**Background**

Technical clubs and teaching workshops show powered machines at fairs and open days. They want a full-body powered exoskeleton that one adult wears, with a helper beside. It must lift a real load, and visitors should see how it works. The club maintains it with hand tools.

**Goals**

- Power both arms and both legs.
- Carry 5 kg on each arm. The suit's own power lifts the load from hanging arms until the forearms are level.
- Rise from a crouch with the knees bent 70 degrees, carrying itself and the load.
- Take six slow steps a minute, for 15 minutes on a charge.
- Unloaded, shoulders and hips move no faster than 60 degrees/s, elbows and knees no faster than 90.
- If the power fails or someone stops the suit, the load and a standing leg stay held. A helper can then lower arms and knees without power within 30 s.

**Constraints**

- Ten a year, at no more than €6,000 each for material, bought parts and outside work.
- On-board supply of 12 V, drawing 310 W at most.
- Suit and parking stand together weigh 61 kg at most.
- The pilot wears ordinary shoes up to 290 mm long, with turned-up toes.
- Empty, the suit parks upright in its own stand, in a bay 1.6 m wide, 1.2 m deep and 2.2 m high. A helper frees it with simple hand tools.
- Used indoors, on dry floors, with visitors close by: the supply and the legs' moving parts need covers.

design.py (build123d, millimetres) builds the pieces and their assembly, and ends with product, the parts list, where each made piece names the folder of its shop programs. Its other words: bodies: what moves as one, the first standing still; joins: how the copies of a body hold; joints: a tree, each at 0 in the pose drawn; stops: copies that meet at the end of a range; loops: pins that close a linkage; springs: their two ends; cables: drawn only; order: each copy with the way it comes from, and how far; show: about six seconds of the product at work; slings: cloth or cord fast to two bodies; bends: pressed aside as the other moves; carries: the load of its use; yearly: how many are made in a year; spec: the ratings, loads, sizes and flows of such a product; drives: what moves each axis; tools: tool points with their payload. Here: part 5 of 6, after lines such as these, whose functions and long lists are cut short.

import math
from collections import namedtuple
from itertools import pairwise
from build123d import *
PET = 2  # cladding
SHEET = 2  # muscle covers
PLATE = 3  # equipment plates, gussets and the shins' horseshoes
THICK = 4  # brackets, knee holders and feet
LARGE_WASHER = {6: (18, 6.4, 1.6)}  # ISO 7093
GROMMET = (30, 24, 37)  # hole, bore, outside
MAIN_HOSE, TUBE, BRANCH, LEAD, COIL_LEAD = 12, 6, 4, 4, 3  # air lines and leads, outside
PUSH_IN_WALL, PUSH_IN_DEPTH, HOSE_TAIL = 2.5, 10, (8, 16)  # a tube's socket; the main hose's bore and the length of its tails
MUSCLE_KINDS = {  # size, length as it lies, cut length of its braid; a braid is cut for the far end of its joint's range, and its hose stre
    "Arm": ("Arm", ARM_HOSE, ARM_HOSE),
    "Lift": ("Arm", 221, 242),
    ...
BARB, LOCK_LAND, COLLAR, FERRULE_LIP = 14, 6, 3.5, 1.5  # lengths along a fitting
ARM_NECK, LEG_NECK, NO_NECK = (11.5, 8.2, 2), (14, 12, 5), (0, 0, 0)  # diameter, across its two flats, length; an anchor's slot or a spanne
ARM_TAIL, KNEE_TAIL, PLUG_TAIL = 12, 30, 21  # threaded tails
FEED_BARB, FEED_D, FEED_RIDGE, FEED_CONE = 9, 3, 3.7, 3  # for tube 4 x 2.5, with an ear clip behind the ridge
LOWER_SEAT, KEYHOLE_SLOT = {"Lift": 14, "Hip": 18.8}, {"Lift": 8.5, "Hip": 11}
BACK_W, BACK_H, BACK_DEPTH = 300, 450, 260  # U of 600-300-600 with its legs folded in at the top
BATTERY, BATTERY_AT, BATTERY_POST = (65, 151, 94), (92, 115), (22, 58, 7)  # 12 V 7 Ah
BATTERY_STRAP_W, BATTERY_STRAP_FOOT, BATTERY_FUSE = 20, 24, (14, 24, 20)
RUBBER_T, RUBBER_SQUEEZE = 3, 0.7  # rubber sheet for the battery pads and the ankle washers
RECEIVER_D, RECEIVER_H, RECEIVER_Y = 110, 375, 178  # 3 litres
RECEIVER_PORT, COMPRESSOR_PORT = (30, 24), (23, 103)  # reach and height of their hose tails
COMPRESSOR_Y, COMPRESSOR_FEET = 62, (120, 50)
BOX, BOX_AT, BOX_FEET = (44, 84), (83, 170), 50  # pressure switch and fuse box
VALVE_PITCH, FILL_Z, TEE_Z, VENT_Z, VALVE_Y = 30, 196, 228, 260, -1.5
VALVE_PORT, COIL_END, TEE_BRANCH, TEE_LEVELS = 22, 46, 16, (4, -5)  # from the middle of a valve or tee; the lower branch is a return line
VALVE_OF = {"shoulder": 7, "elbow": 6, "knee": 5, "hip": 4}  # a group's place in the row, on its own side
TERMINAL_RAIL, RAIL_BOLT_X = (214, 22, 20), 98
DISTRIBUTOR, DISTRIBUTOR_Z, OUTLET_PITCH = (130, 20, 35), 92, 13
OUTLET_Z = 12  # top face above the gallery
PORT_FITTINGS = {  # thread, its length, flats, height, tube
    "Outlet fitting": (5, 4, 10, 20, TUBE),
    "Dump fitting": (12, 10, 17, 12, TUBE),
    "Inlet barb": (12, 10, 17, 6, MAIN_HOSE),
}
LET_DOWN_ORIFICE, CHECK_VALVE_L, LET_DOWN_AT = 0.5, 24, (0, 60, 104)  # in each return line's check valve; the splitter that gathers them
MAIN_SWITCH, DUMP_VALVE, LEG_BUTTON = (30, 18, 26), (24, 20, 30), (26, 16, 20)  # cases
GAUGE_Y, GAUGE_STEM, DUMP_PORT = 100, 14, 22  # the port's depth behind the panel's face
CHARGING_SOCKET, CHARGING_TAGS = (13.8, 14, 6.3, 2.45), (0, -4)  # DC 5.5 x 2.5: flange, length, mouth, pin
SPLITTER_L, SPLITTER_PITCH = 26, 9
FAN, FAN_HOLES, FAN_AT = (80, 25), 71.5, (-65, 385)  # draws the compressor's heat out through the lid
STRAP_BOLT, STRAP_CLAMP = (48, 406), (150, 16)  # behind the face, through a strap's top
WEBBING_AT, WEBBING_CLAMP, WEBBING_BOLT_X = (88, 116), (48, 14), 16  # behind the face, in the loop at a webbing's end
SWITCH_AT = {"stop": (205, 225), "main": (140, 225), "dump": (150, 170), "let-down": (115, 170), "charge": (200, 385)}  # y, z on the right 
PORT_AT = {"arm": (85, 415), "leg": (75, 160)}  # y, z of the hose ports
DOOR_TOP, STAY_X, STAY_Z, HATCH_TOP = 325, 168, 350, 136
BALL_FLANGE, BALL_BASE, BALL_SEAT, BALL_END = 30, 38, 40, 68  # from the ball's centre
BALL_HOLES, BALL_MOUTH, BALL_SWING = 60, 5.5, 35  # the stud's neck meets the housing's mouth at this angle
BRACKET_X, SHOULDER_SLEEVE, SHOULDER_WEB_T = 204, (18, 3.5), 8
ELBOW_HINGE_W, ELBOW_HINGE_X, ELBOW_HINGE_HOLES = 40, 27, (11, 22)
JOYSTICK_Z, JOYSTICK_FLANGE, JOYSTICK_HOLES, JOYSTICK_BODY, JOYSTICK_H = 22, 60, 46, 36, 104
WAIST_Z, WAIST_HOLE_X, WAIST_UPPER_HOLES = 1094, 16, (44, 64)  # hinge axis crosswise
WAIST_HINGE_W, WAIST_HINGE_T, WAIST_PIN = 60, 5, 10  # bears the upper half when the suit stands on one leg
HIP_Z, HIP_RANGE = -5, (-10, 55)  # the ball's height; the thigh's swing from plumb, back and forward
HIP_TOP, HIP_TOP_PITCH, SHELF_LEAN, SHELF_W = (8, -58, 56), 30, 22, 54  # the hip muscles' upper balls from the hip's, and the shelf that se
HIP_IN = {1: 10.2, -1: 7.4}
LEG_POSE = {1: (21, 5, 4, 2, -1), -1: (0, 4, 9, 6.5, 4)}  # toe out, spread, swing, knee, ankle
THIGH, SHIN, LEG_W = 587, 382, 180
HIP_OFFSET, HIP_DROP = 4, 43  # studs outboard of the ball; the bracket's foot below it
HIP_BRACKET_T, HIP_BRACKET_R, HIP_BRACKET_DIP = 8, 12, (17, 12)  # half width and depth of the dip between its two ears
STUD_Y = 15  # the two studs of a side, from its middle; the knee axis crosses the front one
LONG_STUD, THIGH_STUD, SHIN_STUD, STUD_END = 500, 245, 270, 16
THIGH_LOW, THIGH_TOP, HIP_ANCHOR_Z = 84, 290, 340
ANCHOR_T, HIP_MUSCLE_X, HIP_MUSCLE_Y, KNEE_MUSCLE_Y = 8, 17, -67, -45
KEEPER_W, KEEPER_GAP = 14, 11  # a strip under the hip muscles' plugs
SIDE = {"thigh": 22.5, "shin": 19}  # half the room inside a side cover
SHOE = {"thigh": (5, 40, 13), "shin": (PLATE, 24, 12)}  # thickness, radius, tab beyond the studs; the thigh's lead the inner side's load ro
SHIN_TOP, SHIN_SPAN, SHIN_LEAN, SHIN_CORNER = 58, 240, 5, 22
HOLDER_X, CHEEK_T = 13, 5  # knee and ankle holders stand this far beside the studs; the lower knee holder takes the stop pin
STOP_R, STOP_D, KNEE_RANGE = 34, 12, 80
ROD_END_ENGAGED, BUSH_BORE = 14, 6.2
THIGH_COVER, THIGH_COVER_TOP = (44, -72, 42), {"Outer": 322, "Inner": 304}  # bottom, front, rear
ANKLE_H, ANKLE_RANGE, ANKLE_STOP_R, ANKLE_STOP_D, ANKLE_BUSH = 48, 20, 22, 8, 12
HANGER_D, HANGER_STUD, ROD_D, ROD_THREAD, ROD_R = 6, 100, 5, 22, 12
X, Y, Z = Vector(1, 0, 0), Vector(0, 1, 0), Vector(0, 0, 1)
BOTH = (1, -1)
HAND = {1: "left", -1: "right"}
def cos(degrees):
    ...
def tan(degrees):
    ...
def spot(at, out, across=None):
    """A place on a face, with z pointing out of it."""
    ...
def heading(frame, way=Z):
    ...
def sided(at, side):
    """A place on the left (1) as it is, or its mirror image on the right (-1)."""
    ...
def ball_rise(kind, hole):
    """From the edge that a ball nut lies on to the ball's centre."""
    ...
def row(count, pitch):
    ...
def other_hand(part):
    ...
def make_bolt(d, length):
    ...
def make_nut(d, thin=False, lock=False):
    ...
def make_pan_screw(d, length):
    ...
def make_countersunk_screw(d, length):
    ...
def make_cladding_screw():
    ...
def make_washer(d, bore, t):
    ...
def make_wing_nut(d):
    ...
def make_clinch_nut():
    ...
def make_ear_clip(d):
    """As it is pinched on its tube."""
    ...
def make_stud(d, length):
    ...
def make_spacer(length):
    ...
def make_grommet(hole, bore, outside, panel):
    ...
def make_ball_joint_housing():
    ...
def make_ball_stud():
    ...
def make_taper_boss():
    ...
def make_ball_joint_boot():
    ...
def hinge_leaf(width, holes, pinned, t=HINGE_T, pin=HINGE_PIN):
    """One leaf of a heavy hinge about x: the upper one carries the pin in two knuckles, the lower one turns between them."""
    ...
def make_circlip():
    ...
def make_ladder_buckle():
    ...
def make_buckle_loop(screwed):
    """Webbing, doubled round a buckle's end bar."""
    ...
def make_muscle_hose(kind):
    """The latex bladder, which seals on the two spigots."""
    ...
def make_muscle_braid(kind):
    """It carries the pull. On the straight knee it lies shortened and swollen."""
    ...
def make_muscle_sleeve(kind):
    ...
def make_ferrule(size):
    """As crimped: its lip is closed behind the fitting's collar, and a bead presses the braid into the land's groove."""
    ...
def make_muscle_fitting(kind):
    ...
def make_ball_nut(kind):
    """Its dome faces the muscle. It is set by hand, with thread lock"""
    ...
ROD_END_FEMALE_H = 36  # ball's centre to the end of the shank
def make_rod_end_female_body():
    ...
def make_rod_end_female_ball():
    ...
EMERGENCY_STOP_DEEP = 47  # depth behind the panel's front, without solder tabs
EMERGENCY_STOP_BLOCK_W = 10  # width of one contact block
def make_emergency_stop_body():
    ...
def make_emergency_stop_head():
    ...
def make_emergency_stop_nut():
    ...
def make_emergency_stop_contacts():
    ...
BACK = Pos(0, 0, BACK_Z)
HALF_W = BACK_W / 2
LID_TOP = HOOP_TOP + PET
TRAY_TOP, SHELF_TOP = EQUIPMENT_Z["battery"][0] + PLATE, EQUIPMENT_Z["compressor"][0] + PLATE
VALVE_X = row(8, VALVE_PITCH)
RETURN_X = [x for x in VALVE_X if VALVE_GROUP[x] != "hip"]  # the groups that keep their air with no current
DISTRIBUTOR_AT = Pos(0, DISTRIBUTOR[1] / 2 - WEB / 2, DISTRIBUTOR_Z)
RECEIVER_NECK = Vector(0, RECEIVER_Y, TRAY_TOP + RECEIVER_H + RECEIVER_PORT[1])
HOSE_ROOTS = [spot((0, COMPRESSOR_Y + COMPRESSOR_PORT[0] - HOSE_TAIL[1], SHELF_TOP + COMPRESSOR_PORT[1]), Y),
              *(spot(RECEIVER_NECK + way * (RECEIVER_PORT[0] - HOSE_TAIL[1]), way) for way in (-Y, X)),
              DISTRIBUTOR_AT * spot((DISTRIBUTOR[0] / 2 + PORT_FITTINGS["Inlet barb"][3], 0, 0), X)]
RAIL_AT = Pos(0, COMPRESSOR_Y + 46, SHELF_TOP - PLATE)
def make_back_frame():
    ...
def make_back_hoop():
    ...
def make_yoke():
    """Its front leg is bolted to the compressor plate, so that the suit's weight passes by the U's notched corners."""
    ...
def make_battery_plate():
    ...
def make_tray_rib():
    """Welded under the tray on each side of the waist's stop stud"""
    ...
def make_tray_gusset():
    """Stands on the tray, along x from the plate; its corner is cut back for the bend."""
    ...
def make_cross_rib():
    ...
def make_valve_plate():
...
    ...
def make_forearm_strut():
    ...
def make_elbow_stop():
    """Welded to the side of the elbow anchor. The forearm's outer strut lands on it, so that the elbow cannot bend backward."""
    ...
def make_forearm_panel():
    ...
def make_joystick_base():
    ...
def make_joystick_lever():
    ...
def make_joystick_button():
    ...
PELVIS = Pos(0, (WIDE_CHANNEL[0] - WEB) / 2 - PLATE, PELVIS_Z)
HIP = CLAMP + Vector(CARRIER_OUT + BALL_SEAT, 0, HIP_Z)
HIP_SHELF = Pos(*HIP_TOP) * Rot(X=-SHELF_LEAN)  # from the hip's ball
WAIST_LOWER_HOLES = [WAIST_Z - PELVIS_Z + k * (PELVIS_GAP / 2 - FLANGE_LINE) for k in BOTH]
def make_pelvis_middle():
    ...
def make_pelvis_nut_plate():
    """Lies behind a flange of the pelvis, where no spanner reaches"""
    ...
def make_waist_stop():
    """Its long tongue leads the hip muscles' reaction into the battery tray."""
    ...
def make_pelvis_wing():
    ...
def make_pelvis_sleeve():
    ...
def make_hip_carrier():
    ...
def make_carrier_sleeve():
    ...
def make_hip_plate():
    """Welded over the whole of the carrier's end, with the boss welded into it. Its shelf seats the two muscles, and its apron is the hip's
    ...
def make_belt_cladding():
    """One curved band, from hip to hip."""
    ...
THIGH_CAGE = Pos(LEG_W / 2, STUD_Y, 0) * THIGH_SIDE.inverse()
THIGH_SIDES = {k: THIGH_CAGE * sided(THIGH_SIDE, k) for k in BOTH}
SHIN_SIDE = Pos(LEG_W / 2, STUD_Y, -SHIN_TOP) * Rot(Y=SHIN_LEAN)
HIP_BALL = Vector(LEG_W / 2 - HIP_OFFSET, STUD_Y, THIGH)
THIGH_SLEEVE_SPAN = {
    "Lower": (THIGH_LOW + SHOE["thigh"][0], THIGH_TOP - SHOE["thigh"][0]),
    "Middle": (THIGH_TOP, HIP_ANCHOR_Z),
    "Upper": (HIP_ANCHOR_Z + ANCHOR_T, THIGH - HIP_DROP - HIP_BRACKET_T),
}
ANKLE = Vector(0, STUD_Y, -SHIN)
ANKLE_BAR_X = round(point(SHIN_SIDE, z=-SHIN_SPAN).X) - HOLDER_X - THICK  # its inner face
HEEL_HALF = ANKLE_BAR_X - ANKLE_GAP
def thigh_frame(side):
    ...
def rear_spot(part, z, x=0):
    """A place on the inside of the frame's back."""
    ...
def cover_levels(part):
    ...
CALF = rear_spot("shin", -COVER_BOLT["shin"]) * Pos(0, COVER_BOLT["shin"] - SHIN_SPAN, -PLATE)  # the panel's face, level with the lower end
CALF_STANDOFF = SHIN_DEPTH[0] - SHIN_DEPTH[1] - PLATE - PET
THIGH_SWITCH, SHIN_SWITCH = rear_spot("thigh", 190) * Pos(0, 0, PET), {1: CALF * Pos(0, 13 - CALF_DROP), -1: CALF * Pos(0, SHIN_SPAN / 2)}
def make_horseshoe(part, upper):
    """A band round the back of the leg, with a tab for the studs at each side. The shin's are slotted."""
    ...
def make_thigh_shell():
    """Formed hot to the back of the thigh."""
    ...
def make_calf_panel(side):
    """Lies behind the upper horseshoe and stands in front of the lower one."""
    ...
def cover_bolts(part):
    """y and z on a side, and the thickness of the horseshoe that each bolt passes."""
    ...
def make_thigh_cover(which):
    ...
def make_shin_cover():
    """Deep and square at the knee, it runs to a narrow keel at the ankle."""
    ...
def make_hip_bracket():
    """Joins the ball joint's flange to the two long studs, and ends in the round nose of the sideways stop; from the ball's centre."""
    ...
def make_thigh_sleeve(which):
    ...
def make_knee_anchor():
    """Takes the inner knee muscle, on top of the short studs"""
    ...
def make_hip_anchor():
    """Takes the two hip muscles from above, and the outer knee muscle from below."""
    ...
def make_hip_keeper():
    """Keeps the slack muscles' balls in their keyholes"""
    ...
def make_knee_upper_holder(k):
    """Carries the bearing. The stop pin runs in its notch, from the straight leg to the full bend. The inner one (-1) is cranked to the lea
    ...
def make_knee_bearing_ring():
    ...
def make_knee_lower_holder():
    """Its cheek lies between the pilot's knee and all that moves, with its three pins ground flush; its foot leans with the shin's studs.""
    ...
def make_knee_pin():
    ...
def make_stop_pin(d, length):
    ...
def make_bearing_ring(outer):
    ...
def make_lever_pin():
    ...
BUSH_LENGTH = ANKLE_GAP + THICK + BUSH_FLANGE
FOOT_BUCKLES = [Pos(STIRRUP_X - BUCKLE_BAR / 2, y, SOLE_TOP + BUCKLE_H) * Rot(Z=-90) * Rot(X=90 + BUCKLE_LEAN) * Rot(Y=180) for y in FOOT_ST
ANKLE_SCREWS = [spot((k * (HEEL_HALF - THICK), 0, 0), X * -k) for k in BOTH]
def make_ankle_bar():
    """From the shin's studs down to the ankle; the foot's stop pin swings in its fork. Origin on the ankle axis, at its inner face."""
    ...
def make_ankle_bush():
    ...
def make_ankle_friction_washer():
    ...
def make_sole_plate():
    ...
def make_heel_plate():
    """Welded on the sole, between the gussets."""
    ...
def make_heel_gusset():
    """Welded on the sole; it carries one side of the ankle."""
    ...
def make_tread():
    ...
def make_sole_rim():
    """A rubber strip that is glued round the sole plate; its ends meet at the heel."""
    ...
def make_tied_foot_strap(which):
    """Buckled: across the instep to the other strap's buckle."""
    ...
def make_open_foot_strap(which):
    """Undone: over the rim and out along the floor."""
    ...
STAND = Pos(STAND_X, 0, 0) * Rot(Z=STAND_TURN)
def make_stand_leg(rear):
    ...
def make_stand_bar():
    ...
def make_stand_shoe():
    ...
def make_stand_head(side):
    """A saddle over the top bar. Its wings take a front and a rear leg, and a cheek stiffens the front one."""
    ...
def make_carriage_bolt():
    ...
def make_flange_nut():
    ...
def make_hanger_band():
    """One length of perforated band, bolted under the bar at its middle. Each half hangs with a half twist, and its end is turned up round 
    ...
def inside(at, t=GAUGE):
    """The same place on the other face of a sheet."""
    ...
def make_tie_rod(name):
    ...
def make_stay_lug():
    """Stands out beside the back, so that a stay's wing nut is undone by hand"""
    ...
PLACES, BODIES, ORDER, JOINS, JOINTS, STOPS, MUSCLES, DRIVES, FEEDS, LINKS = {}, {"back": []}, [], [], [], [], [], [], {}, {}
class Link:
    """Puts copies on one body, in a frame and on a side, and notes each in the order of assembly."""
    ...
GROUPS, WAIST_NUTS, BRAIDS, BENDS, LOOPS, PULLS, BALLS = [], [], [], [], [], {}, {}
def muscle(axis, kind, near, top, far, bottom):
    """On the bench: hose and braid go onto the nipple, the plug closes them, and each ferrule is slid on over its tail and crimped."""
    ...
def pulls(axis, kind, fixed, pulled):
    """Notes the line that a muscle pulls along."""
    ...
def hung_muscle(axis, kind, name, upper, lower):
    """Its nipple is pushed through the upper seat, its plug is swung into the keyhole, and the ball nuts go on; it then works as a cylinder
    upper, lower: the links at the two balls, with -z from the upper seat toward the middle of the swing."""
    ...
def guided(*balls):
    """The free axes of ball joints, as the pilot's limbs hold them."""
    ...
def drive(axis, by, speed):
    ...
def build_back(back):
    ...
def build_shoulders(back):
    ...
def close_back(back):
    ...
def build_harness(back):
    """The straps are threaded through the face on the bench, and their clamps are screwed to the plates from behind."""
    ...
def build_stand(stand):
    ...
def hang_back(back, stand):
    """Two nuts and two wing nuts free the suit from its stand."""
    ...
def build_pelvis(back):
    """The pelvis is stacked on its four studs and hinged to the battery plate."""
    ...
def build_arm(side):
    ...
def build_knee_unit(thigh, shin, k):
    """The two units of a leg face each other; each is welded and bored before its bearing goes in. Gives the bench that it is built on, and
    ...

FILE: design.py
def knee_muscle(side, eye, kind, anchor_z):
    """Screwed whole into its rod end, with a jam nut; its nipple stands ready for the anchor. side: the link amid the studs."""
    axis, near = f"{HAND[side.side]} knee", side.on(Pos(0, KNEE_MUSCLE_Y)).aside()
    far = Link(eye.body, eye.frame, steps=near.steps)
    plug = Pos(0, 0, ROD_END_FEMALE_H - ROD_END_ENGAGED + PLUG_TAIL + LEG_NECK[2] + COLLAR)
    gap = far.place(plug).position - near.at(0, 0, 0)
    along = gap.dot(near.way(Z))
    end = spot((0, 0, along + math.sqrt(MUSCLE_KINDS[kind][1] ** 2 - gap.length ** 2 + along ** 2)), -Z, X)
    nipple, _ = muscle(axis, kind, near, end, far, plug).fittings
    far.put("Thin nut M8", Pos(0, 0, ROD_END_FEMALE_H), -Z * 20)
    pulls(axis, kind, near.place(end).position, eye.at(0, 0, 0))
    near.put("Thin nut M10", spot((0, 0, anchor_z), -Z, X), Z * 40)
    Link(eye.body, eye.frame, steps=side.steps).fit("muscle", near, Z * 20)
    return nipple


def stud_nuts(link, side_frames, z, way, run, aside=None):
    """A nut on each stud with its seat at z, facing up or down; run is its way off the stud."""
    for frame in side_frames:
        for k in BOTH:
            link.put("Nut M10", frame * spot((0, k * STUD_Y, z), Z * way, X), heading(frame) * run, aside or Y * k * 40)


def buckle_in_loop(link, piece, at, buckle_at):
    bench = link.aside()
    buckle, loop = bench.put("Ladder buckle", buckle_at), bench.thread_in(piece, at)
    JOINS.append([loop, buckle, "sew"])
    link.fit("buckle", bench, heading(at) * 40)
    return buckle, loop


def build_foot(foot):
    sole = foot.put("Sole plate")
    heel = foot.put("Heel plate")
    JOINS.append([heel, sole, "weld"])  # MIG fillets
    for k in BOTH:
        gusset = foot.mirrored(k).handed("Heel gusset")
        pin = foot.put("Ankle stop pin", spot((k * (HEEL_HALF - THICK), 0, -ANKLE_STOP_R), X * k))
        JOINS.extend([gusset, name, "weld"] for name in (sole, heel, pin))
    buckles = [foot.put("Ladder buckle", at, Z * 60) for at in FOOT_BUCKLES]
    straps = [foot.thread_in(f"{name} foot strap") for name in (("Rear open", "Front open") if foot.side > 0 else ("Lower tied", "Upper tied"))]
    rim, tread = (foot.put(piece, Pos(), -Z * 30) for piece in ("Sole rim", "Tread"))
    JOINS.extend([*([strap, buckle, "sew"] for strap, buckle in zip(straps, buckles)), *([tread, name, "glue"] for name in (sole, rim, *straps))])
    return pin


def leg_switch(link, at, switch, cap):
    """The button or lever that the pilot's leg presses."""
    link.put(switch, at, heading(at) * -20)
    for piece in ("Switch nut", cap):
        link.put(piece, at, heading(at) * 20)


def run_studs(link, frame, length, top, seats, way):
    """The two studs of a side are run through the nuts that are held at their seats."""
    for k in BOTH:
        for z, facing in seats:
            link.put("Nut M10", frame * spot((0, k * STUD_Y, z), Z * facing, Y), Y * k * 40)
        link.put(f"Stud M10x{length}", frame * Pos(0, k * STUD_Y, top), heading(frame) * way * length)


def hip_ranges(side):
    toe, spread, swing = LEG_POSE[side][:3]
    out, twist = (int(math.degrees(math.acos(cos(BALL_SWING) / cos(other)))) for other in (toe, spread))
    sideways, about = sorted(side * a for a in (-HIP_IN[side], out - spread)), [toe - twist, toe + twist]
    return {"turn": sorted(swing - a for a in HIP_RANGE), **dict(zip(("tilt", "lean")[::side], (sideways, about)))}

def build_leg(side):
    hand = HAND[side]
    knee, ankle = LEG_POSE[side][3:]
    thigh = Link(f"{hand} thigh", thigh_frame(side), side).aside()
    cage, shin = thigh.on(THIGH_CAGE), thigh.on(Rot(X=knee), f"{hand} shin")
    sides, shin_sides = list(THIGH_SIDES.values()), [sided(SHIN_SIDE, k) for k in BOTH]

    cage.put("Thigh lower horseshoe")
    cage.put("Thigh shell", Pos(), -Y * 40)
    cage.put("Thigh upper horseshoe", Pos(), Y * 40)
    for z in cover_levels("thigh"):
        cage.bolt(rear_spot("thigh", z) * Pos(0, 0, PET), PET + SHOE["thigh"][0])
    leg_switch(cage, THIGH_SWITCH, "Leg button", "Thigh button cap")
    thigh.put("Lower thigh sleeve", sides[0], X * 40)
    for frame, length, seats in zip(sides, (LONG_STUD, THIGH_STUD), ([], list(zip(THIGH_SLEEVE_SPAN["Lower"], BOTH)))):
        run_studs(thigh, frame, length, THIGH_LOW - STUD_END + length, seats, 1)
    thigh.put("Middle thigh sleeve", sides[0], Z * 285)
    for k, kind, anchor, z in ((1, "Knee", "Hip anchor", HIP_ANCHOR_Z), (-1, "Inner knee", "Knee anchor", THIGH_TOP)):
        frame = THIGH_SIDES[k]
        studs = thigh.on(frame)
        unit, eye = build_knee_unit(thigh, shin, k)
        studs.fit("knee unit", unit, -Z * 30)
        stud_nuts(thigh, [frame], THIGH_LOW - THICK, -1, -13, X * -k * 50)
        straighteners = [knee_muscle(studs, eye, kind, z), f"Rod end ball-{len(PLACES['Rod end ball'])}"]
        studs.put(anchor, Pos(0, 0, z), Z * 230)
        if k > 0:
            studs.put("Upper thigh sleeve", Pos(), Z * 225)
            nose = thigh.put("Hip bracket", Pos(HIP_BALL) * Rot(Z=90 - side * 90))
        stud_nuts(thigh, [frame], THIGH - HIP_DROP if k > 0 else z + ANCHOR_T, 1, 30)
        studs.nut(Pos(0, KNEE_MUSCLE_Y, z + ANCHOR_T), 10, "Nut", 30)

    shin.put("Shin upper horseshoe", Pos(), -Z * 40)
    shin.handed("Calf panel", Pos(), Y * 40)
    lower, upper = (rear_spot("shin", z) for z in cover_levels("shin"))
    shin.bolt(upper, PLATE + PET)
    shin.spacer(lower, CALF_STANDOFF, Y * 40)
    shin.put("Shin lower horseshoe", Pos(), -Z * 60)
    shin.bolt(lower * Pos(0, 0, CALF_STANDOFF + PET), PET + CALF_STANDOFF + PLATE)
    leg_switch(shin, SHIN_SWITCH[side], *(("Shin button", "Shin button lever") if side > 0 else ("Leg button", "Calf button cap")))
    for frame in shin_sides:
        run_studs(shin, frame, SHIN_STUD, STUD_END, ((CHEEK_T, 1), (-PLATE, -1), (PLATE - SHIN_SPAN, 1)), -1)
    for k, frame in zip(BOTH, shin_sides):
        bar = shin.put("Ankle bar", Pos(ANKLE + X * k * ANKLE_BAR_X) * Rot(Z=90 - k * side * 90), heading(frame) * -30)
    stud_nuts(shin, shin_sides, -SHIN_SPAN - THICK, -1, -14)
    foot = shin.on(Pos(ANKLE) * Rot(X=ankle), f"{hand} foot").aside()
    pin = build_foot(foot)
    shin.fit("foot", foot, -Z * 60)
    pivot = shin.on(Pos(ANKLE), foot.body)
    for screw in ANKLE_SCREWS:
        lug = inside(screw, THICK)
        washer = pivot.put("Ankle friction washer", lug, -Y * 60)
        pivot.put("Ankle bush", lug)
        pivot.put("Countersunk screw M6x20", screw)
        pivot.nut(lug * Pos(0, 0, BUSH_LENGTH))

    hung, pelvis = Link(thigh.body, thigh.frame, side), Link("pelvis", PELVIS, side)
    hung.fit("leg", thigh, -Z * 32, X * 60)
    bolts = [hung.bolt(spot(HIP_BALL + Vector(BALL_BASE + HIP_BRACKET_T, k * BALL_HOLES / 2, 0), X, Z), HIP_BRACKET_T + BALL_BASE - BALL_FLANGE, 10, out=[Y * k * 22, -Z * 60]) for k in BOTH]
    anchor, swingers = hung.on(sides[0] * Pos(0, HIP_MUSCLE_Y, HIP_ANCHOR_Z)), []
    for k, which in zip(BOTH, ("outer", "inner")):
        balls = pelvis.on(Pos(HIP) * HIP_SHELF * Pos(k * HIP_TOP_PITCH / 2, 0)), anchor.on(Pos(k * HIP_MUSCLE_X, 0, -ball_rise("Hip", LOWER_SEAT["Hip"])))
        swingers.append(hung_muscle(f"{hand} hip.turn", f"{hand.capitalize()} hip", f"{hand} {which} hip muscle", *balls))
    under = anchor.on(inside(Location(), 0))
    under.spacer(Pos(), KEEPER_GAP)
    under.put("Hip keeper", Pos(0, 0, KEEPER_GAP), -Y * 40)
    under.put("Bolt M6x20, thread lock", Pos(0, 0, KEEPER_GAP + SHEET), Z * 21, -Y * 40)
    BENDS.extend([swingers[0].braid, piece] for piece in (nose, bolts[1], BALLS[f"{hand} hip"][0]))

    covers = {"thigh": [f"{which} thigh cover" for which in THIGH_COVER_TOP], "shin": 2 * ["Shin cover"]}
    for link, part, frames in ((hung, "thigh", sides), (hung.on(Rot(X=knee), shin.body), "shin", shin_sides)):
        half = SIDE[part]
        for k, frame, cover in zip(BOTH, frames, covers[part]):
            for y, z, t in cover_bolts(part):
                link.spacer(frame * spot((k * (t - half), y, z), X * k), 2 * half - t, kind="Cover spacer")
            link.put(cover, frame, -Y * 120)
            for y, z, _ in cover_bolts(part):
                link.bolt(frame * spot((-k * (half + PET), y, z), X * -k), 2 * (half + PET), via=[-Y * 150])

    arm_clear = {f"{hand} elbow": -70, "waist": 0, **guided(f"{hand} hip")}
    thigh.joint(f"{hand} hip", "ball", "pelvis", HIP_BALL, hip_ranges(side), after=arm_clear)
    shin.joint(f"{hand} knee", "hinge", thigh.body, (0, 0, 0), [-knee, KNEE_RANGE - knee])
    foot.joint(f"{hand} ankle", "hinge", shin.body, (0, 0, 0), [-ANKLE_RANGE - ankle, ANKLE_RANGE - ankle], holds_by=[washer, bar], after={**arm_clear, f"{hand} hip.turn": -22})
    STOPS.append({"joint": f"{hand} hip.{'tilt' if side > 0 else 'lean'}", "at": -side * HIP_IN[side], "between": [nose, f"Hip plate {hand}-1"]})
    STOPS.extend({"joint": f"{hand} ankle", "at": k * ANKLE_RANGE - ankle, "between": [pin, bar]} for k in BOTH)
    drive(f"{hand} hip.turn", swingers[1].fittings, 60)
    drive(f"{hand} knee", straighteners, 90)
    LINKS.update({("thigh", side): thigh, ("shin", side): shin})


def build():
    stand, back = Link("back", STAND), Link("back", BACK).aside()
    build_stand(stand)
    build_back(back)
    build_pelvis(back)
    build_harness(back)
    close_back(back)
    hang_back(back, stand)
    build_shoulders(Link("back", BACK))
    for side in BOTH:
        build_leg(side)
    for side in BOTH:
        build_arm(side)


build()


# ================================================================ air lines and wiring
CABLES = []
PALE, DARK, RED = "#ddd49a plastic", "black rubber", "red plastic"
IN_BACK = Link("back", BACK)


def cable(d, finish, *stops):
    """stops: (link, point) or (link, point, direction); where none is given it runs on between its neighbours."""
    points = [stop[0].at(*stop[1]) for stop in stops]
    ways = [stop[0].way(stop[2]) if stop[2:] else (points[k + 1] - points[k]).normalized() + (points[k] - points[k - 1]).normalized() for k, stop in enumerate(stops)]
    CABLES.append({"d": d, "finish": finish, "through": [[stop[0].body, p, way.normalized()] for stop, p, way in zip(stops, points, ways)]})


def laid(link, d, *corners):
    """The stops of a run that is laid straight, with a bend of 3.5 diameters at each corner."""
    corners = [Vector(c) for c in corners]
    legs = [(b - a).normalized() for a, b in pairwise(corners)]
    stops = [(link, corners[0], legs[0])]
    for corner, (a, b) in zip(corners[1:], pairwise(legs)):
        r, half = 3.5 * d, a.get_angle(b) / 2
        stops += [(link, corner - a * r * tan(half), a), (link, corner + (b - a).normalized() * r * (1 / cos(half) - 1), a + b), (link, corner + b * r * tan(half), b)]
    return [*stops, (link, corners[-1], legs[-1])]


def wire(d, finish, *corners):
    cable(d, finish, *laid(IN_BACK, d, *corners))


def onto(barb, lead=5):
    """The last two stops of a tube that is pushed onto a muscle's barb and clipped behind its ridge."""
    barb.put("Tube clip", Pos(0, 0, 0.5 - FEED_BARB), Z * (FEED_BARB + 1))
    return [(barb, (0, 0, z), -Z) for z in (lead, -FEED_BARB)]


def main_hose(start, end, *between):
    """Pushed home on two tails, given by their roots."""
    cable(MAIN_HOSE, DARK, *((IN_BACK.on(start), (0, 0, z), Z) for z in (0, HOSE_TAIL[1])), *between, *((IN_BACK.on(end), (0, 0, z), -Z) for z in (HOSE_TAIL[1], 0)))


def pipe_air_module():
    neck, gallery, (dump_y, dump_z) = RECEIVER_NECK.Z, DISTRIBUTOR_AT.position, SWITCH_AT["dump"]
    port, dump_x, stem = RECEIVER_PORT[0], DUMP_PORT - HALF_W - PET, LID_TOP - GAUGE_STEM
    outlet, dump, _ = (sizes[3] for sizes in PORT_FITTINGS.values())
    main_hose(*HOSE_ROOTS[:2])
    main_hose(*HOSE_ROOTS[2:], *laid(IN_BACK, MAIN_HOSE, (80, RECEIVER_Y, neck), (138, RECEIVER_Y, neck), (138, RECEIVER_Y, 200), (138, 32, 200), (138, 32, 150)), (IN_BACK, (118, 12, 103)))
    wire(BRANCH, PALE, (0, RECEIVER_Y + port, neck), (0, 238, neck), (BOX_AT[0], 238, neck - 24), (BOX_AT[0], RECEIVER_Y, neck - 24), (BOX_AT[0], RECEIVER_Y, SHELF_TOP + 70))
    wire(BRANCH, PALE, (-port, RECEIVER_Y, neck), (-56, RECEIVER_Y, neck), (-56, GAUGE_Y, stem - 15), (0, GAUGE_Y, stem - 15), (0, GAUGE_Y, stem))
    wire(TUBE, PALE, gallery - X * (DISTRIBUTOR[0] / 2 + dump), gallery - X * 104, (-120, 26, HATCH_TOP), (dump_x, dump_y, HATCH_TOP), (dump_x, dump_y, dump_z - DUMP_VALVE[1] / 2))
    for at, x in zip(row(8, OUTLET_PITCH), VALVE_X):
        cable(TUBE, PALE, (IN_BACK, gallery + (at, 0, OUTLET_Z + outlet), Z), (IN_BACK, (x, VALVE_Y, FILL_Z - VALVE_PORT), Z))


def pipe_let_down():
    """The return lines of arms and knees meet in a splitter, whose tube ends at the second dump valve. They have no way to the supply."""
    top, (y, z), level, panel_x = Vector(LET_DOWN_AT), SWITCH_AT["let-down"], TEE_Z + TEE_LEVELS[1], DUMP_PORT - HALF_W - PET
    for x, port in zip(RETURN_X, sorted(splitter_ports(len(RETURN_X)), key=lambda p: round(p.X))):
        down = laid(IN_BACK, BRANCH, (x, VALVE_Y + TEE_BRANCH + CHECK_VALVE_L - PUSH_IN_DEPTH, level), (x, top.Y, level), (x, top.Y, FILL_Z))
        cable(BRANCH, PALE, *down, *((IN_BACK, top + port - Z * depth, -Z) for depth in (0, PUSH_IN_DEPTH)))
    low, over = top.Z - SPLITTER_L - 26, HATCH_TOP + 2
    wire(TUBE, PALE, top + Z * (PUSH_IN_DEPTH - SPLITTER_L), (0, top.Y, low), (-44, 84, low), (-44, 84, over), (panel_x, y, over), (panel_x, y, z - DUMP_VALVE[1] / 2))


def wire_supply():
    post_y, post_z = BATTERY_AT[1] + BATTERY_POST[1], TRAY_TOP + BATTERY[2] + BATTERY_POST[2]
    plus, minus = (-BATTERY_AT[0] - k * BATTERY_POST[0] for k in BOTH)
    main_y, main_z = SWITCH_AT["main"]
    box_x, box_y, level, rail = BOX_AT[0], BOX_AT[1], SHELF_TOP + 22, RAIL_AT.position - Z * 10
    fused = TRAY_TOP + BATTERY[2] + BATTERY_FUSE[2]
    for x, finish, y, z in ((plus, RED, 112, fused), (minus, DARK, 104, post_z)):  # the two batteries in parallel
        other, over = x + 2 * BATTERY_AT[0], z + 18
        wire(LEAD, finish, (x, post_y, z), (x, post_y, over), (x, y, over), (other, y, over), (other, post_y, over), (other, post_y, z))
    wire(LEAD, RED, (plus, post_y, fused), (plus, post_y, 180), (-132, main_y + 8, 202), (-132, main_y + 8, main_z - MAIN_SWITCH[1] / 2))
    wire(LEAD, RED, (-132, main_y, main_z + MAIN_SWITCH[1] / 2), (-132, main_y, level), (-box_x - BOX[0] / 2, main_y, level))
    wire(LEAD, DARK, (minus, post_y, post_z), (minus, post_y, 190), (-126, box_y, 262), (-126, box_y, level), (-box_x - BOX[0] / 2, box_y, level))
    for tag, x, finish in zip(CHARGING_TAGS, (8 - box_x, -8 - box_x), (RED, DARK)):
        y, z = SWITCH_AT["charge"]
        wire(COIL_LEAD, finish, (CHARGING_SOCKET[1] + 3 - HALF_W - PET, y, z + tag), (x, y, z + tag), (x, y, SHELF_TOP + 40))
    front, motor = box_y - BOX[1] / 2, COMPRESSOR_Y + 30
    wire(LEAD, RED, (10 - box_x, front, level - 12), (10 - box_x, front - 18, level - 12), (box_x - 10, front - 18, level - 12), (box_x - 10, front, level - 12))
    for k, finish in zip(BOTH, (RED, DARK)):
        wire(LEAD, finish, (k * box_x, front, level + 12), (k * box_x, motor, level + 15))  # pressure switch to compressor, and its return
        wire(COIL_LEAD, finish, (-box_x - BOX[0] / 2, front + 6, level + k * 5), (-122, front + 6, level + k * 5), (-122, rail.Y + k * 5, 262),
             (-88, rail.Y + k * 5, 262), (-88, rail.Y + k * 5, rail.Z - 10))
    for x in VALVE_X:
        for z, aside in ((FILL_Z, 12), (VENT_Z, 6)):
            pole = x - math.copysign(aside, x)
            wire(COIL_LEAD, DARK, (x, VALVE_Y + COIL_END, z), (pole, 68, z), (pole, 68, rail.Z), (pole, rail.Y - TERMINAL_RAIL[1] / 2, rail.Z))


def wire_relay():
    """The start lead, the stop loop that the relay holds itself through, and the fan, which runs while the relay is in."""
    (main_y, main_z), (stop_y, stop_z) = SWITCH_AT["main"], SWITCH_AT["stop"]
    box_side, box_front, level, rail = -BOX_AT[0] - BOX[0] / 2, BOX_AT[1] - BOX[1] / 2, SHELF_TOP + 22, RAIL_AT.position - Z * TERMINAL_RAIL[2] / 2
    wire(COIL_LEAD, RED, (-132, main_y + 10, main_z + MAIN_SWITCH[1] / 2), (-132, main_y + 10, level), (box_side, main_y + 10, level))  # start contact to the coil
    x, y, rail_rear = EMERGENCY_STOP_DEEP - 8 - HALF_W - PET, stop_y - EMERGENCY_STOP_BLOCK_W / 2, rail.Y + TERMINAL_RAIL[1] / 2
    wire(COIL_LEAD, RED, (box_side, y - 10, level), (-126, y - 10, level), (-126, y - 10, 275), (x, y, 252), (x, y, stop_z + 14))  # holding contact to the stop button
    wire(COIL_LEAD, RED, (x, y, stop_z - 14), (x, y, stop_z - 36), (-85, y, stop_z - 36), (-85, y, rail.Z), (-85, rail_rear, rail.Z))  # on to the rail, and through both joysticks
    wire(COIL_LEAD, RED, (-95, rail_rear, rail.Z), (-95, box_front + 32, rail.Z), (-95, box_front + 32, 262), (-122, box_front + 32, 262),
         (-122, box_front + 32, level), (box_side, box_front + 32, level))  # back to the coil
    x, y, z = FAN_AT[0] - 24, BOX_AT[1] + BOX[1] / 2, FAN_AT[1] - FAN[0] / 2
    wire(COIL_LEAD, DARK, (x, y, level), (x, BACK_DEPTH - FAN[1] / 2, level), (x, BACK_DEPTH - FAN[1] / 2, z))  # two cores


def from_tee(back, group, port, dy):
    """A group's line, from its tee out through a grommet."""
    x, (y, z), tee = VALVE_X[VALVE_OF[group]], PORT_AT[port], TEE_Z + TEE_LEVELS[0]
    turns = [(x, y + dy, tee), (126, y + dy, tee + 45), (126, y + dy, z + 4)] if port == "arm" else [(x, y + dy, tee), (x, y + dy, z + 4)]
    return laid(back, TUBE, (x, VALVE_Y + TEE_BRANCH, tee), *turns, (HALF_W + 8, y + dy, z + 4))


def from_rail(back, x, port, dy):
    """A control lead, from the terminal rail out through a grommet."""
    (y, z), start = PORT_AT[port], RAIL_AT.position + Vector(x, 0, -TERMINAL_RAIL[2])
    level = [(x, start.Y, 250 + dy), (134, start.Y, 250 + dy), (134, y + dy, z - 4)] if port == "arm" else [(x, start.Y, 210), (x, y + dy, z - 4)]
    return laid(back, LEAD, start, *level, (HALF_W + 8, y + dy, z - 4))


def split_line(stops, link, at, way, branches):
    """A group's line ends in a splitter that hangs in it, and a thin tube goes on to each muscle."""
    splitter = link.on(spot(at, way, way.cross(X).cross(way)))
    Link(splitter.body, splitter.frame, splitter.side).put(f"Tube splitter {len(branches)} way", Pos(), -Z * 10, X * 40)
    cable(TUBE, PALE, *stops, *((splitter, (0, 0, z - SPLITTER_L), Z) for z in (0, PUSH_IN_DEPTH)))
    ports = sorted(splitter_ports(len(branches)), key=lambda p: splitter.at(*p).X)
    for port, (finish, *rest) in zip(ports, sorted(branches, key=lambda b: b[1][0].at(*b[1][1]).X)):
        cable(BRANCH, finish, (splitter, port - Z * PUSH_IN_DEPTH, Z), (splitter, port, Z), *rest)


def connect_arm(side):
    back = IN_BACK.on(side=side)
    arm, elbow, fore, stick = (LINKS[name, side] for name in ("arm", "elbow", "forearm", "joystick"))
    feeds = FEEDS[f"{HAND[side]} shoulder.turn"]
    ties = [(DARK, (back, (x, -8, 474), -X - Y), *onto(barb, 2)) for x, barb in zip((160, 176), feeds)]
    lifts = [(DARK, *onto(barb, 2)) for barb in feeds[2:]]
    split_line([*from_tee(back, "shoulder", "arm", 4), (back, (190, 112, 426)), (back, (222, 132, 450))], back, (232, 74, 478), Vector(0, -1, 0.3), ties + lifts)
    loop = [(back, (250, 70, 425)), (arm, (111, 40, -100)), (arm, (104, -50, -200)), (arm, (45, -128, -232))]
    split_line([*from_tee(back, "elbow", "arm", -4), *loop], elbow, (0, ELBOW_MUSCLE_Y - 18, 176), Vector(-0.3, 0.5, -1), [(PALE, *onto(barb, 2)) for barb in FEEDS[f"{HAND[side]} elbow"]])
    for k in BOTH:
        prongs = fore.on(PRONGS)
        cable(LEAD, PALE, *from_rail(back, 65 - 5 * k, "arm", 4 * k), (back, (240, 74 + 4 * k, 412)), (arm, (84, 46 + 3 * k, -70)), (arm, (82, 62 + 3 * k, -220), -Z),
              (arm, (82, 48 + 3 * k, -335), -Z), (arm, (122, 28 + 8 * k, -430)), (fore, (122, 62 + 6 * k, -52 - 12 * k)),
              (prongs, (76, 22 + 3 * k, 205)), (prongs, (56, 18 + 3 * k, 130)), (stick, (3 * k, JOYSTICK_BODY / 2, -17), -Y))


def connect_leg(side):
    back, pelvis = IN_BACK.on(side=side), LINKS["pelvis"].on(side=side)
    thigh, shin = LINKS["thigh", side], LINKS["shin", side]
    hips = [(DARK, *onto(barb, 2)) for barb in FEEDS[f"{HAND[side]} hip.turn"]]
    split_line([*from_tee(back, "hip", "leg", -4), (back, (250, 76, 110))], pelvis, HIP + Vector(HIP_TOP[0], -6, 100), -Y, hips)
    outer, inner = FEEDS[f"{HAND[side]} knee"]
    knees = [(PALE, (back, (215, 70, -95)), (thigh, (60, -14, 455)), *onto(outer, 45)), (PALE, (back, (128, 130, -110)), (thigh, (-95, 120, 435)), *onto(inner, 20))]
    split_line([*from_tee(back, "knee", "leg", 4), (back, (186, 82, 132), -Z)], back, (178, 94, 30), -Z, knees)
    upper, lower = (link.on(at * Pos(0, LEG_BUTTON[1] / 2, -LEG_BUTTON[2] * 0.45)) for link, at in ((thigh.on(THIGH_CAGE), THIGH_SWITCH), (shin, SHIN_SWITCH[side])))
    cable(LEAD, PALE, *from_rail(back, 25, "leg", 4), (back, (177, 76, 132), -Z), (back, (190, 62, -70)), (thigh, (-55, 100, 430)), (upper, (-12, 90, -8)), (upper, (0, 0, 0), -Y))
    cable(LEAD, DARK, *from_rail(back, 35, "leg", -4), (back, (177, 66, 132), -Z), (back, (200, 50, -70)), (thigh, (25, 95, 440)), (upper, (30, 90, -6)), (upper, (32, -120, -6), -Y),
          (thigh, (42, 108, 10)), (shin.on(CALF), (20, SHIN_SPAN - 20, -14)), (lower, (11, 40, 0)), (lower, (9, 0, 0), -Y))


def connect():
    pipe_air_module()
    pipe_let_down()
    wire_supply()
    wire_relay()
    for side in BOTH:
        connect_arm(side)
        connect_leg(side)


connect()


def copies(name, piece):
    return [place * piece for place in PLACES[name]]


if __name__ == "__main__":
    assembly = Compound(children=[
        *copies("Stand top bar", make_stand_bar()),  # Stand top bar
        *copies("Stand front leg", make_stand_leg(False)),  # Stand front leg
        *copies("Stand floor tie left", make_tie_rod("floor tie left")),  # Stand floor tie left
        *copies("Flange nut M5", make_flange_nut()),  # Flange nut M5
        *copies("Stand rear leg", make_stand_leg(True)),  # Stand rear leg
        *copies("Stand shoe", make_stand_shoe()),  # Stand shoe
        *copies("Bolt M6x12", make_bolt(6, 12)),  # Bolt M6x12
        *copies("Lock nut M6", make_nut(6, lock=True)),  # Lock nut M6
        *copies("Stand head left", make_stand_head(1)),  # Stand head left
        *copies("Carriage bolt M6x20", make_carriage_bolt()),  # Carriage bolt M6x20
        *copies("Bolt M8x16", make_bolt(8, 16)),  # Bolt M8x16
        *copies("Bolt M6x12, thread lock", make_bolt(6, 12)),  # Bolt M6x12, thread lock
        *copies("Stand floor tie right", make_tie_rod("floor tie right")),  # Stand floor tie right
        *copies("Stand head right", make_stand_head(-1)),  # Stand head right
        *copies("Stand cross tie", make_tie_rod("cross tie")),  # Stand cross tie
        *copies("Back frame", make_back_frame()),  # Back frame
        *copies("Compressor plate", make_compressor_plate()),  # Compressor plate
        *copies("Yoke", make_yoke()),  # Yoke
        *copies("Bolt M6x16", make_bolt(6, 16)),  # Bolt M6x16
        *copies("Back hoop", make_back_hoop()),  # Back hoop
        *copies("Clinch nut M6", make_clinch_nut()),  # Clinch nut M6
        *copies("Nut M10", make_nut(10)),  # Nut M10
        *copies("Stud M10x500", make_stud(10, 500)),  # Stud M10x500
        *copies("Battery plate", make_battery_plate()),  # Battery plate
        *copies("Tray rib", make_tray_rib()),  # Tray rib
        *copies("Tray gusset", make_tray_gusset()),  # Tray gusset
        *copies("Cross rib", make_cross_rib()),  # Cross rib
        *copies("Spacer 15", make_spacer(15)),  # Spacer 15
        *copies("Bolt M6x30", make_bolt(6, 30)),  # Bolt M6x30
        *copies("Valve plate", make_valve_plate()),  # Valve plate
        *copies("Bolt M8x90", make_bolt(8, 90)),  # Bolt M8x90
        *copies("Lock nut M8", make_nut(8, lock=True)),  # Lock nut M8
        *copies("Compressor", make_compressor()),  # Compressor
        *copies("Pressure switch", make_pressure_switch()),  # Pressure switch
        *copies("Fuse and relay box", make_fuse_box()),  # Fuse and relay box
        *copies("Distributor", make_distributor()),  # Distributor
        *copies("Outlet fitting, shoulder", make_port_fitting("Outlet fitting")),  # Outlet fitting, shoulder
        *copies("Outlet fitting, elbow", make_port_fitting("Outlet fitting")),  # Outlet fitting, elbow
        *copies("Outlet fitting, knee", make_port_fitting("Outlet fitting")),  # Outlet fitting, knee
        *copies("Outlet fitting, hip", make_port_fitting("Outlet fitting")),  # Outlet fitting, hip
        *copies("Inlet barb", make_port_fitting("Inlet barb")),  # Inlet barb
        *copies("Check valve", make_check_valve()),  # Check valve
        *copies("Dump fitting", make_port_fitting("Dump fitting")),  # Dump fitting
        *copies("Solenoid valve", make_valve()),  # Solenoid valve
        *copies("Tube tee", make_tube_tee(TUBE)),  # Tube tee
        *copies("Open vent valve", make_valve()),  # Open vent valve
        *copies("Exhaust throttle", make_exhaust_throttle()),  # Exhaust throttle
        *copies("Pan screw M5x8, thread lock", make_pan_screw(5, 8)),  # Pan screw M5x8, thread lock
        *copies("Knee tee", make_tube_tee(TUBE, BRANCH)),  # Knee tee
        *copies("Arm tee", make_tube_tee(TUBE, BRANCH)),  # Arm tee
        *copies("Terminal rail", make_terminal_rail()),  # Terminal rail
        *copies("Air receiver", make_receiver()),  # Air receiver
        *copies("Thin nut M12", make_nut(12, thin=True)),  # Thin nut M12
        *copies("Hose clip", make_ear_clip(MAIN_HOSE)),  # Hose clip
        *copies("Floor panel", make_floor_panel()),  # Floor panel
        *copies("Cladding screw", make_cladding_screw()),  # Cladding screw
        *copies("Pelvis middle", make_pelvis_middle()),  # Pelvis middle
        *copies("Pelvis wing", make_pelvis_wing()),  # Pelvis wing
        *copies("Pelvis nut plate", make_pelvis_nut_plate()),  # Pelvis nut plate
        *copies("Hip carrier", make_hip_carrier()),  # Hip carrier
        *copies("Taper boss", make_taper_boss()),  # Taper boss
        *copies("Ball joint housing", make_ball_joint_housing()),  # Ball joint housing
        *copies("Ball joint stud", make_ball_stud()),  # Ball joint stud
        *copies("Ball joint boot", make_ball_joint_boot()),  # Ball joint boot
        *copies("Ball stud nut", make_nut(12, lock=True)),  # Ball stud nut
        *copies("Hip plate left", make_hip_plate()),  # Hip plate left
        *copies("Hip plate right", other_hand(make_hip_plate())),  # Hip plate right
        *copies("Carrier sleeve", make_carrier_sleeve()),  # Carrier sleeve
        *copies("Pelvis sleeve", make_pelvis_sleeve()),  # Pelvis sleeve
        *copies("Stud M10x80", make_stud(10, 80)),  # Stud M10x80
        *copies("Lock nut M10", make_nut(10, lock=True)),  # Lock nut M10
        *copies("Stud M12x85", make_stud(12, 85)),  # Stud M12x85
        *copies("Lock nut M12", make_nut(12, lock=True)),  # Lock nut M12
        *copies("Bolt M8x65", make_bolt(8, 65)),  # Bolt M8x65
        *copies("Waist hinge upper leaf", hinge_leaf(WAIST_HINGE_W, [(WAIST_HOLE_X, z) for z in WAIST_UPPER_HOLES], True, WAIST_HINGE_T, WAIST_PIN)),  # Waist hinge upper leaf
        *copies("Waist hinge lower leaf", hinge_leaf(WAIST_HINGE_W, [(WAIST_HOLE_X, z) for z in WAIST_LOWER_HOLES], False, WAIST_HINGE_T, WAIST_PIN)),  # Waist hinge lower leaf
        *copies("Bolt M6x16, thread lock", make_bolt(6, 16)),  # Bolt M6x16, thread lock
        *copies("Waist stop", make_waist_stop()),  # Waist stop
        *copies("Belt cladding", make_belt_cladding()),  # Belt cladding
        *copies("Spacer 21", make_spacer(21)),  # Spacer 21
        *copies("Harness face", make_harness_face()),  # Harness face
        *copies("Bolt M6x35", make_bolt(6, 35)),  # Bolt M6x35
        *copies("Back pad", make_back_pad()),  # Back pad
        *copies("Shoulder strap left", make_shoulder_strap()),  # Shoulder strap left
        *copies("Pad binding", make_pad_binding()),  # Pad binding
        *copies("Strap webbing left", make_strap_webbing()),  # Strap webbing left
        *copies("Strap webbing right", other_hand(make_strap_webbing())),  # Strap webbing right
        *copies("Corner buckle loop", make_buckle_loop(True)),  # Corner buckle loop
        *copies("Ladder buckle", make_ladder_buckle()),  # Ladder buckle
        *copies("Strap buckle loop", make_buckle_loop(False)),  # Strap buckle loop
        *copies("Adjusting webbing left", make_adjusting_webbing()),  # Adjusting webbing left
        *copies("Shoulder strap right", other_hand(make_shoulder_strap())),  # Shoulder strap right
        *copies("Adjusting webbing right", other_hand(make_adjusting_webbing())),  # Adjusting webbing right
        *copies("Strap clamp", make_clamp_bar(STRAP_CLAMP, STRAP_BOLT[0])),  # Strap clamp
        *copies("Webbing clamp", make_clamp_bar(WEBBING_CLAMP, WEBBING_BOLT_X)),  # Webbing clamp
        *copies("Large washer M6", make_washer(*LARGE_WASHER[6])),  # Large washer M6
        *copies("Battery", make_battery()),  # Battery
        *copies("Battery pad", make_battery_pad()),  # Battery pad
        *copies("Battery strap", make_battery_strap()),  # Battery strap
        *copies("Battery fuse", make_battery_fuse()),  # Battery fuse
        *copies("Spacer 225", make_spacer(225)),  # Spacer 225
        *copies("Stud M6x350", make_stud(6, 350)),  # Stud M6x350
        *copies("Spacer 12_5", make_spacer(12.5)),  # Spacer 12_5
        *copies("Side panel left", make_side_panel(1)),  # Side panel left
        *copies("Grommet", make_grommet(*GROMMET, PET)),  # Grommet
        *copies("Battery hatch", make_battery_hatch()),  # Battery hatch
        *copies("Side panel right", make_side_panel(-1)),  # Side panel right
        *copies("Emergency stop button body", make_emergency_stop_body()),  # Emergency stop button body
        *copies("Emergency stop button head", make_emergency_stop_head()),  # Emergency stop button head
        *copies("Emergency stop button nut", make_emergency_stop_nut()),  # Emergency stop button nut
        *copies("Emergency stop button contacts", make_emergency_stop_contacts()),  # Emergency stop button contacts
        *copies("Main switch", make_panel_switch(MAIN_SWITCH)),  # Main switch

        *copies("Main switch lever", make_switch_lever()),  # Main switch lever
        *copies("Switch nut", make_panel_nut()),  # Switch nut
        *copies("Dump valve", make_dump_valve()),  # Dump valve
        *copies("Dump valve lever", make_switch_lever()),  # Dump valve lever
        *copies("Charging socket", make_charging_socket()),  # Charging socket
        *copies("Charging socket nut", make_panel_nut()),  # Charging socket nut
        *copies("Lid", make_lid()),  # Lid
        *copies("Pressure gauge", make_gauge()),  # Pressure gauge
        *copies("Gauge nut", make_nut(12, thin=True)),  # Gauge nut
        *copies("Fan", make_fan()),  # Fan
        *copies("Bolt M4x35", make_bolt(4, 35)),  # Bolt M4x35
        *copies("Stay lug", make_stay_lug()),  # Stay lug
        *copies("Rear door", make_rear_door()),  # Rear door
        *copies("Hanger band", make_hanger_band()),  # Hanger band
        *copies("Hanger stud", make_stud(HANGER_D, HANGER_STUD)),  # Hanger stud
        *copies("Nut M6", make_nut(6)),  # Nut M6
        *copies("Stand stay left", make_tie_rod("stay left")),  # Stand stay left
        *copies("Wing nut M5", make_wing_nut(5)),  # Wing nut M5
        *copies("Stand stay right", make_tie_rod("stay right")),  # Stand stay right
        *copies("Inner shoulder sleeve", make_shoulder_sleeve(HALF_W, BRACKET_X - THICK)),  # Inner shoulder sleeve
        *copies("Tie bracket left", make_tie_bracket()),  # Tie bracket left
        *copies("Outer shoulder sleeve", make_shoulder_sleeve(BRACKET_X, WEB_X)),  # Outer shoulder sleeve
        *copies("Shoulder web", make_shoulder_web()),  # Shoulder web
        *copies("Shoulder bracket", make_shoulder_bracket()),  # Shoulder bracket
        *copies("Tie bracket right", other_hand(make_tie_bracket())),  # Tie bracket right
        *copies("Thigh lower horseshoe", make_horseshoe("thigh", False)),  # Thigh lower horseshoe
        *copies("Thigh shell", make_thigh_shell()),  # Thigh shell
        *copies("Thigh upper horseshoe", make_horseshoe("thigh", True)),  # Thigh upper horseshoe
        *copies("Leg button", make_leg_button()),  # Leg button
        *copies("Thigh button cap", make_thigh_button()),  # Thigh button cap
        *copies("Stud M10x270", make_stud(10, 270)),  # Stud M10x270
        *copies("Knee upper holder left", make_knee_upper_holder(1)),  # Knee upper holder left
        *copies("Knee bearing ring", make_knee_bearing_ring()),  # Knee bearing ring
        *copies("Knee bearing outer ring", make_bearing_ring(True)),  # Knee bearing outer ring
        *copies("Knee bearing inner ring", make_bearing_ring(False)),  # Knee bearing inner ring
        *copies("Knee circlip", make_circlip()),  # Knee circlip
        *copies("Knee lower holder left", make_knee_lower_holder()),  # Knee lower holder left
        *copies("Knee pin", make_knee_pin()),  # Knee pin
        *copies("Knee lever pin", make_lever_pin()),  # Knee lever pin
        *copies("Knee stop pin", make_stop_pin(STOP_D, 2 * HOLDER_X + THICK + CHEEK_T)),  # Knee stop pin
        *copies("Rod end body", make_rod_end_female_body()),  # Rod end body
        *copies("Rod end ball", make_rod_end_female_ball()),  # Rod end ball
        *copies("Knee muscle nipple", make_muscle_fitting("Knee muscle nipple")),  # Knee muscle nipple
        *copies("Knee muscle hose", make_muscle_hose("Knee")),  # Knee muscle hose
        *copies("Knee muscle braid", make_muscle_braid("Knee")),  # Knee muscle braid
        *copies("Knee muscle plug", make_muscle_fitting("Knee muscle plug")),  # Knee muscle plug
        *copies("Knee muscle ferrule", make_ferrule("Knee")),  # Knee muscle ferrule
        *copies("Thin nut M8", make_nut(8, thin=True)),  # Thin nut M8
        *copies("Thin nut M10", make_nut(10, thin=True)),  # Thin nut M10
        *copies("Hip anchor", make_hip_anchor()),  # Hip anchor
        *copies("Lower thigh sleeve", make_thigh_sleeve("Lower")),  # Lower thigh sleeve
        *copies("Middle thigh sleeve", make_thigh_sleeve("Middle")),  # Middle thigh sleeve
        *copies("Upper thigh sleeve", make_thigh_sleeve("Upper")),  # Upper thigh sleeve
        *copies("Knee inner holder right", other_hand(make_knee_upper_holder(-1))),  # Knee inner holder right
        *copies("Knee lower holder right", other_hand(make_knee_lower_holder())),  # Knee lower holder right
        *copies("Inner knee muscle hose", make_muscle_hose("Inner knee")),  # Inner knee muscle hose
        *copies("Inner knee muscle braid", make_muscle_braid("Inner knee")),  # Inner knee muscle braid
        *copies("Knee anchor", make_knee_anchor()),  # Knee anchor
        *copies("Shin upper horseshoe", make_horseshoe("shin", True)),  # Shin upper horseshoe
        *copies("Calf panel left", make_calf_panel(1)),  # Calf panel left
        *copies("Calf panel right", make_calf_panel(-1)),  # Calf panel right
        *copies("Shin lower horseshoe", make_horseshoe("shin", False)),  # Shin lower horseshoe
        *copies("Shin button", make_leg_button()),  # Shin button
        *copies("Shin button lever", make_shin_lever()),  # Shin button lever
        *copies("Calf button cap", make_thigh_button()),  # Calf button cap
        *copies("Stud M10x245", make_stud(10, 245)),  # Stud M10x245
        *copies("Ankle bar", make_ankle_bar()),  # Ankle bar
        *copies("Sole plate", make_sole_plate()),  # Sole plate
        *copies("Heel plate", make_heel_plate()),  # Heel plate
        *copies("Heel gusset left", make_heel_gusset()),  # Heel gusset left
        *copies("Heel gusset right", other_hand(make_heel_gusset())),  # Heel gusset right
        *copies("Ankle stop pin", make_stop_pin(ANKLE_STOP_D, 2 * THICK + RUBBER_T)),  # Ankle stop pin
        *copies("Tread", make_tread()),  # Tread
        *copies("Sole rim", make_sole_rim()),  # Sole rim
        *copies("Rear open foot strap", make_open_foot_strap(0)),  # Rear open foot strap
        *copies("Front open foot strap", make_open_foot_strap(1)),  # Front open foot strap
        *copies("Ankle friction washer", make_ankle_friction_washer()),  # Ankle friction washer
        *copies("Ankle bush", make_ankle_bush()),  # Ankle bush
        *copies("Countersunk screw M6x20", make_countersunk_screw(6, 20)),  # Countersunk screw M6x20
        *copies("Hip bracket", make_hip_bracket()),  # Hip bracket
        *copies("Hip muscle nipple", make_muscle_fitting("Hip muscle nipple")),  # Hip muscle nipple
        *copies("Left hip muscle sleeve", make_muscle_sleeve("Left hip")),  # Left hip muscle sleeve
        *copies("Right hip muscle sleeve", make_muscle_sleeve("Right hip")),  # Right hip muscle sleeve
        *copies("Hip muscle plug", make_muscle_fitting("Hip muscle plug")),  # Hip muscle plug
        *copies("Hip muscle ferrule", make_ferrule("Hip")),  # Hip muscle ferrule
        *copies("Hip ball nut", make_ball_nut("Hip")),  # Hip ball nut
        *copies("Spacer 11", make_spacer(11)),  # Spacer 11
        *copies("Hip keeper", make_hip_keeper()),  # Hip keeper
        *copies("Bolt M6x20, thread lock", make_bolt(6, 20)),  # Bolt M6x20, thread lock
        *copies("Bolt M10x30", make_bolt(10, 30)),  # Bolt M10x30
        *copies("Cover spacer 40", make_spacer(40)),  # Cover spacer 40
        *copies("Outer thigh cover", make_thigh_cover("Outer")),  # Outer thigh cover
        *copies("Inner thigh cover", make_thigh_cover("Inner")),  # Inner thigh cover
        *copies("Bolt M6x55", make_bolt(6, 55)),  # Bolt M6x55
        *copies("Cover spacer 35", make_spacer(35)),  # Cover spacer 35
        *copies("Cover spacer 38", make_spacer(38)),  # Cover spacer 38
        *copies("Shin cover", make_shin_cover()),  # Shin cover
        *copies("Bolt M6x50", make_bolt(6, 50)),  # Bolt M6x50
        *copies("Knee upper holder right", other_hand(make_knee_upper_holder(1))),  # Knee upper holder right
        *copies("Knee inner holder left", make_knee_upper_holder(-1)),  # Knee inner holder left
        *copies("Lower tied foot strap", other_hand(make_tied_foot_strap(0))),  # Lower tied foot strap
        *copies("Upper tied foot strap", other_hand(make_tied_foot_strap(1))),  # Upper tied foot strap
        *copies("Upper arm bar", make_upper_arm_bar()),  # Upper arm bar
        *copies("Upper arm patch", make_upper_arm_patch()),  # Upper arm patch
        *copies("Elbow anchor left", make_elbow_anchor()),  # Elbow anchor left
        *copies("Elbow stop", make_elbow_stop()),  # Elbow stop
        *copies("Cuff left", make_cuff()),  # Cuff left
        *copies("Cuff right", other_hand(make_cuff())),  # Cuff right
        *copies("Upper arm brace", make_upper_arm_brace()),  # Upper arm brace
        *copies("Spacer 13_5", make_spacer(13.5)),  # Spacer 13_5
        *copies("Spacer 7", make_spacer(7)),  # Spacer 7
        *copies("Spacer 26", make_spacer(26)),  # Spacer 26
        *copies("Arm bracket left", make_arm_bracket()),  # Arm bracket left
        *copies("Bracket stay left", make_bracket_stay()),  # Bracket stay left
        *copies("Bolt M6x40", make_bolt(6, 40)),  # Bolt M6x40
        *copies("Bolt M6x45", make_bolt(6, 45)),  # Bolt M6x45
        *copies("Upper arm cladding left", make_upper_arm_cladding()),  # Upper arm cladding left
        *copies("Elbow hinge upper leaf", hinge_leaf(ELBOW_HINGE_W, [ELBOW_HINGE_HOLES], True)),  # Elbow hinge upper leaf
        *copies("Elbow hinge lower leaf", hinge_leaf(ELBOW_HINGE_W, [ELBOW_HINGE_HOLES], False)),  # Elbow hinge lower leaf
        *copies("Elbow cross bar", make_elbow_cross_bar()),  # Elbow cross bar
        *copies("Forearm anchor", make_forearm_anchor()),  # Forearm anchor
        *copies("Forearm rails", make_forearm_rails()),  # Forearm rails
        *copies("Prong frame", make_prong_frame()),  # Prong frame
        *copies("Forearm tie", make_forearm_tie()),  # Forearm tie
        *copies("Bolt M6x25", make_bolt(6, 25)),  # Bolt M6x25
        *copies("Forearm strut", make_forearm_strut()),  # Forearm strut
        *copies("Forearm panel", make_forearm_panel()),  # Forearm panel
        *copies("Bolt M4x12", make_bolt(4, 12)),  # Bolt M4x12
        *copies("Nut M4", make_nut(4)),  # Nut M4
        *copies("Joystick base", make_joystick_base()),  # Joystick base
        *copies("Joystick lever", make_joystick_lever()),  # Joystick lever
        *copies("Joystick button", make_joystick_button()),  # Joystick button
        *copies("Arm muscle nipple", make_muscle_fitting("Arm muscle nipple")),  # Arm muscle nipple
        *copies("Arm muscle hose", make_muscle_hose("Arm")),  # Arm muscle hose
        *copies("Arm muscle braid", make_muscle_braid("Arm")),  # Arm muscle braid
        *copies("Arm muscle plug", make_muscle_fitting("Arm muscle plug")),  # Arm muscle plug
        *copies("Arm muscle ferrule", make_ferrule("Arm")),  # Arm muscle ferrule
        *copies("Spacer 38", make_spacer(38)),  # Spacer 38
        *copies("Elbow cover", make_elbow_cover()),  # Elbow cover
        *copies("Muscle guide", make_muscle_guide()),  # Muscle guide
        *copies("Spacer 45", make_spacer(45)),  # Spacer 45
        *copies("Bolt M6x60", make_bolt(6, 60)),  # Bolt M6x60
        *copies("Forearm cover", make_forearm_cover()),  # Forearm cover
        *copies("Inner tie muscle sleeve left", make_tie_sleeve("Inner tie")),  # Inner tie muscle sleeve left
        *copies("Inner tie muscle sleeve right", other_hand(make_tie_sleeve("Inner tie"))),  # Inner tie muscle sleeve right
        *copies("Outer tie muscle sleeve left", make_tie_sleeve("Outer tie")),  # Outer tie muscle sleeve left
        *copies("Outer tie muscle sleeve right", other_hand(make_tie_sleeve("Outer tie"))),  # Outer tie muscle sleeve right
        *copies("Lift muscle sleeve", make_muscle_sleeve("Lift")),  # Lift muscle sleeve
        *copies("Lift muscle nipple", make_muscle_fitting("Lift muscle nipple")),  # Lift muscle nipple
        *copies("Lift muscle plug", make_muscle_fitting("Lift muscle plug")),  # Lift muscle plug
        *copies("Lift ball nut", make_ball_nut("Lift")),  # Lift ball nut
        *copies("Keeper bar", make_keeper_bar()),  # Keeper bar
        *copies("Shoulder cover", make_shoulder_cover()),  # Shoulder cover
        *copies("Pan screw M6x8, thread lock", make_pan_screw(6, 8)),  # Pan screw M6x8, thread lock
        *copies("Arm bracket cover", make_arm_bracket_cover()),  # Arm bracket cover
        *copies("Elbow anchor right", other_hand(make_elbow_anchor())),  # Elbow anchor right
        *copies("Arm bracket right", other_hand(make_arm_bracket())),  # Arm bracket right
        *copies("Bracket stay right", other_hand(make_bracket_stay())),  # Bracket stay right
        *copies("Upper arm cladding right", other_hand(make_upper_arm_cladding())),  # Upper arm cladding right
        *copies("Tube clip", make_ear_clip(BRANCH)),  # Tube clip
        *copies("Tube splitter 6 way", make_splitter(6)),  # Tube splitter 6 way
        *copies("Tube splitter 4 way", make_splitter(4)),  # Tube splitter 4 way
        *copies("Tube splitter 2 way", make_splitter(2)),  # Tube splitter 2 way
    ])


# ================================================================ product
def both_hands(*names):
    return [f"{name} {hand}" for name in names for hand in HAND.values()]


STEEL_SPACERS = ["Spacer 13_5", "Spacer 15"]  # in the frames' joints; the others carry covers
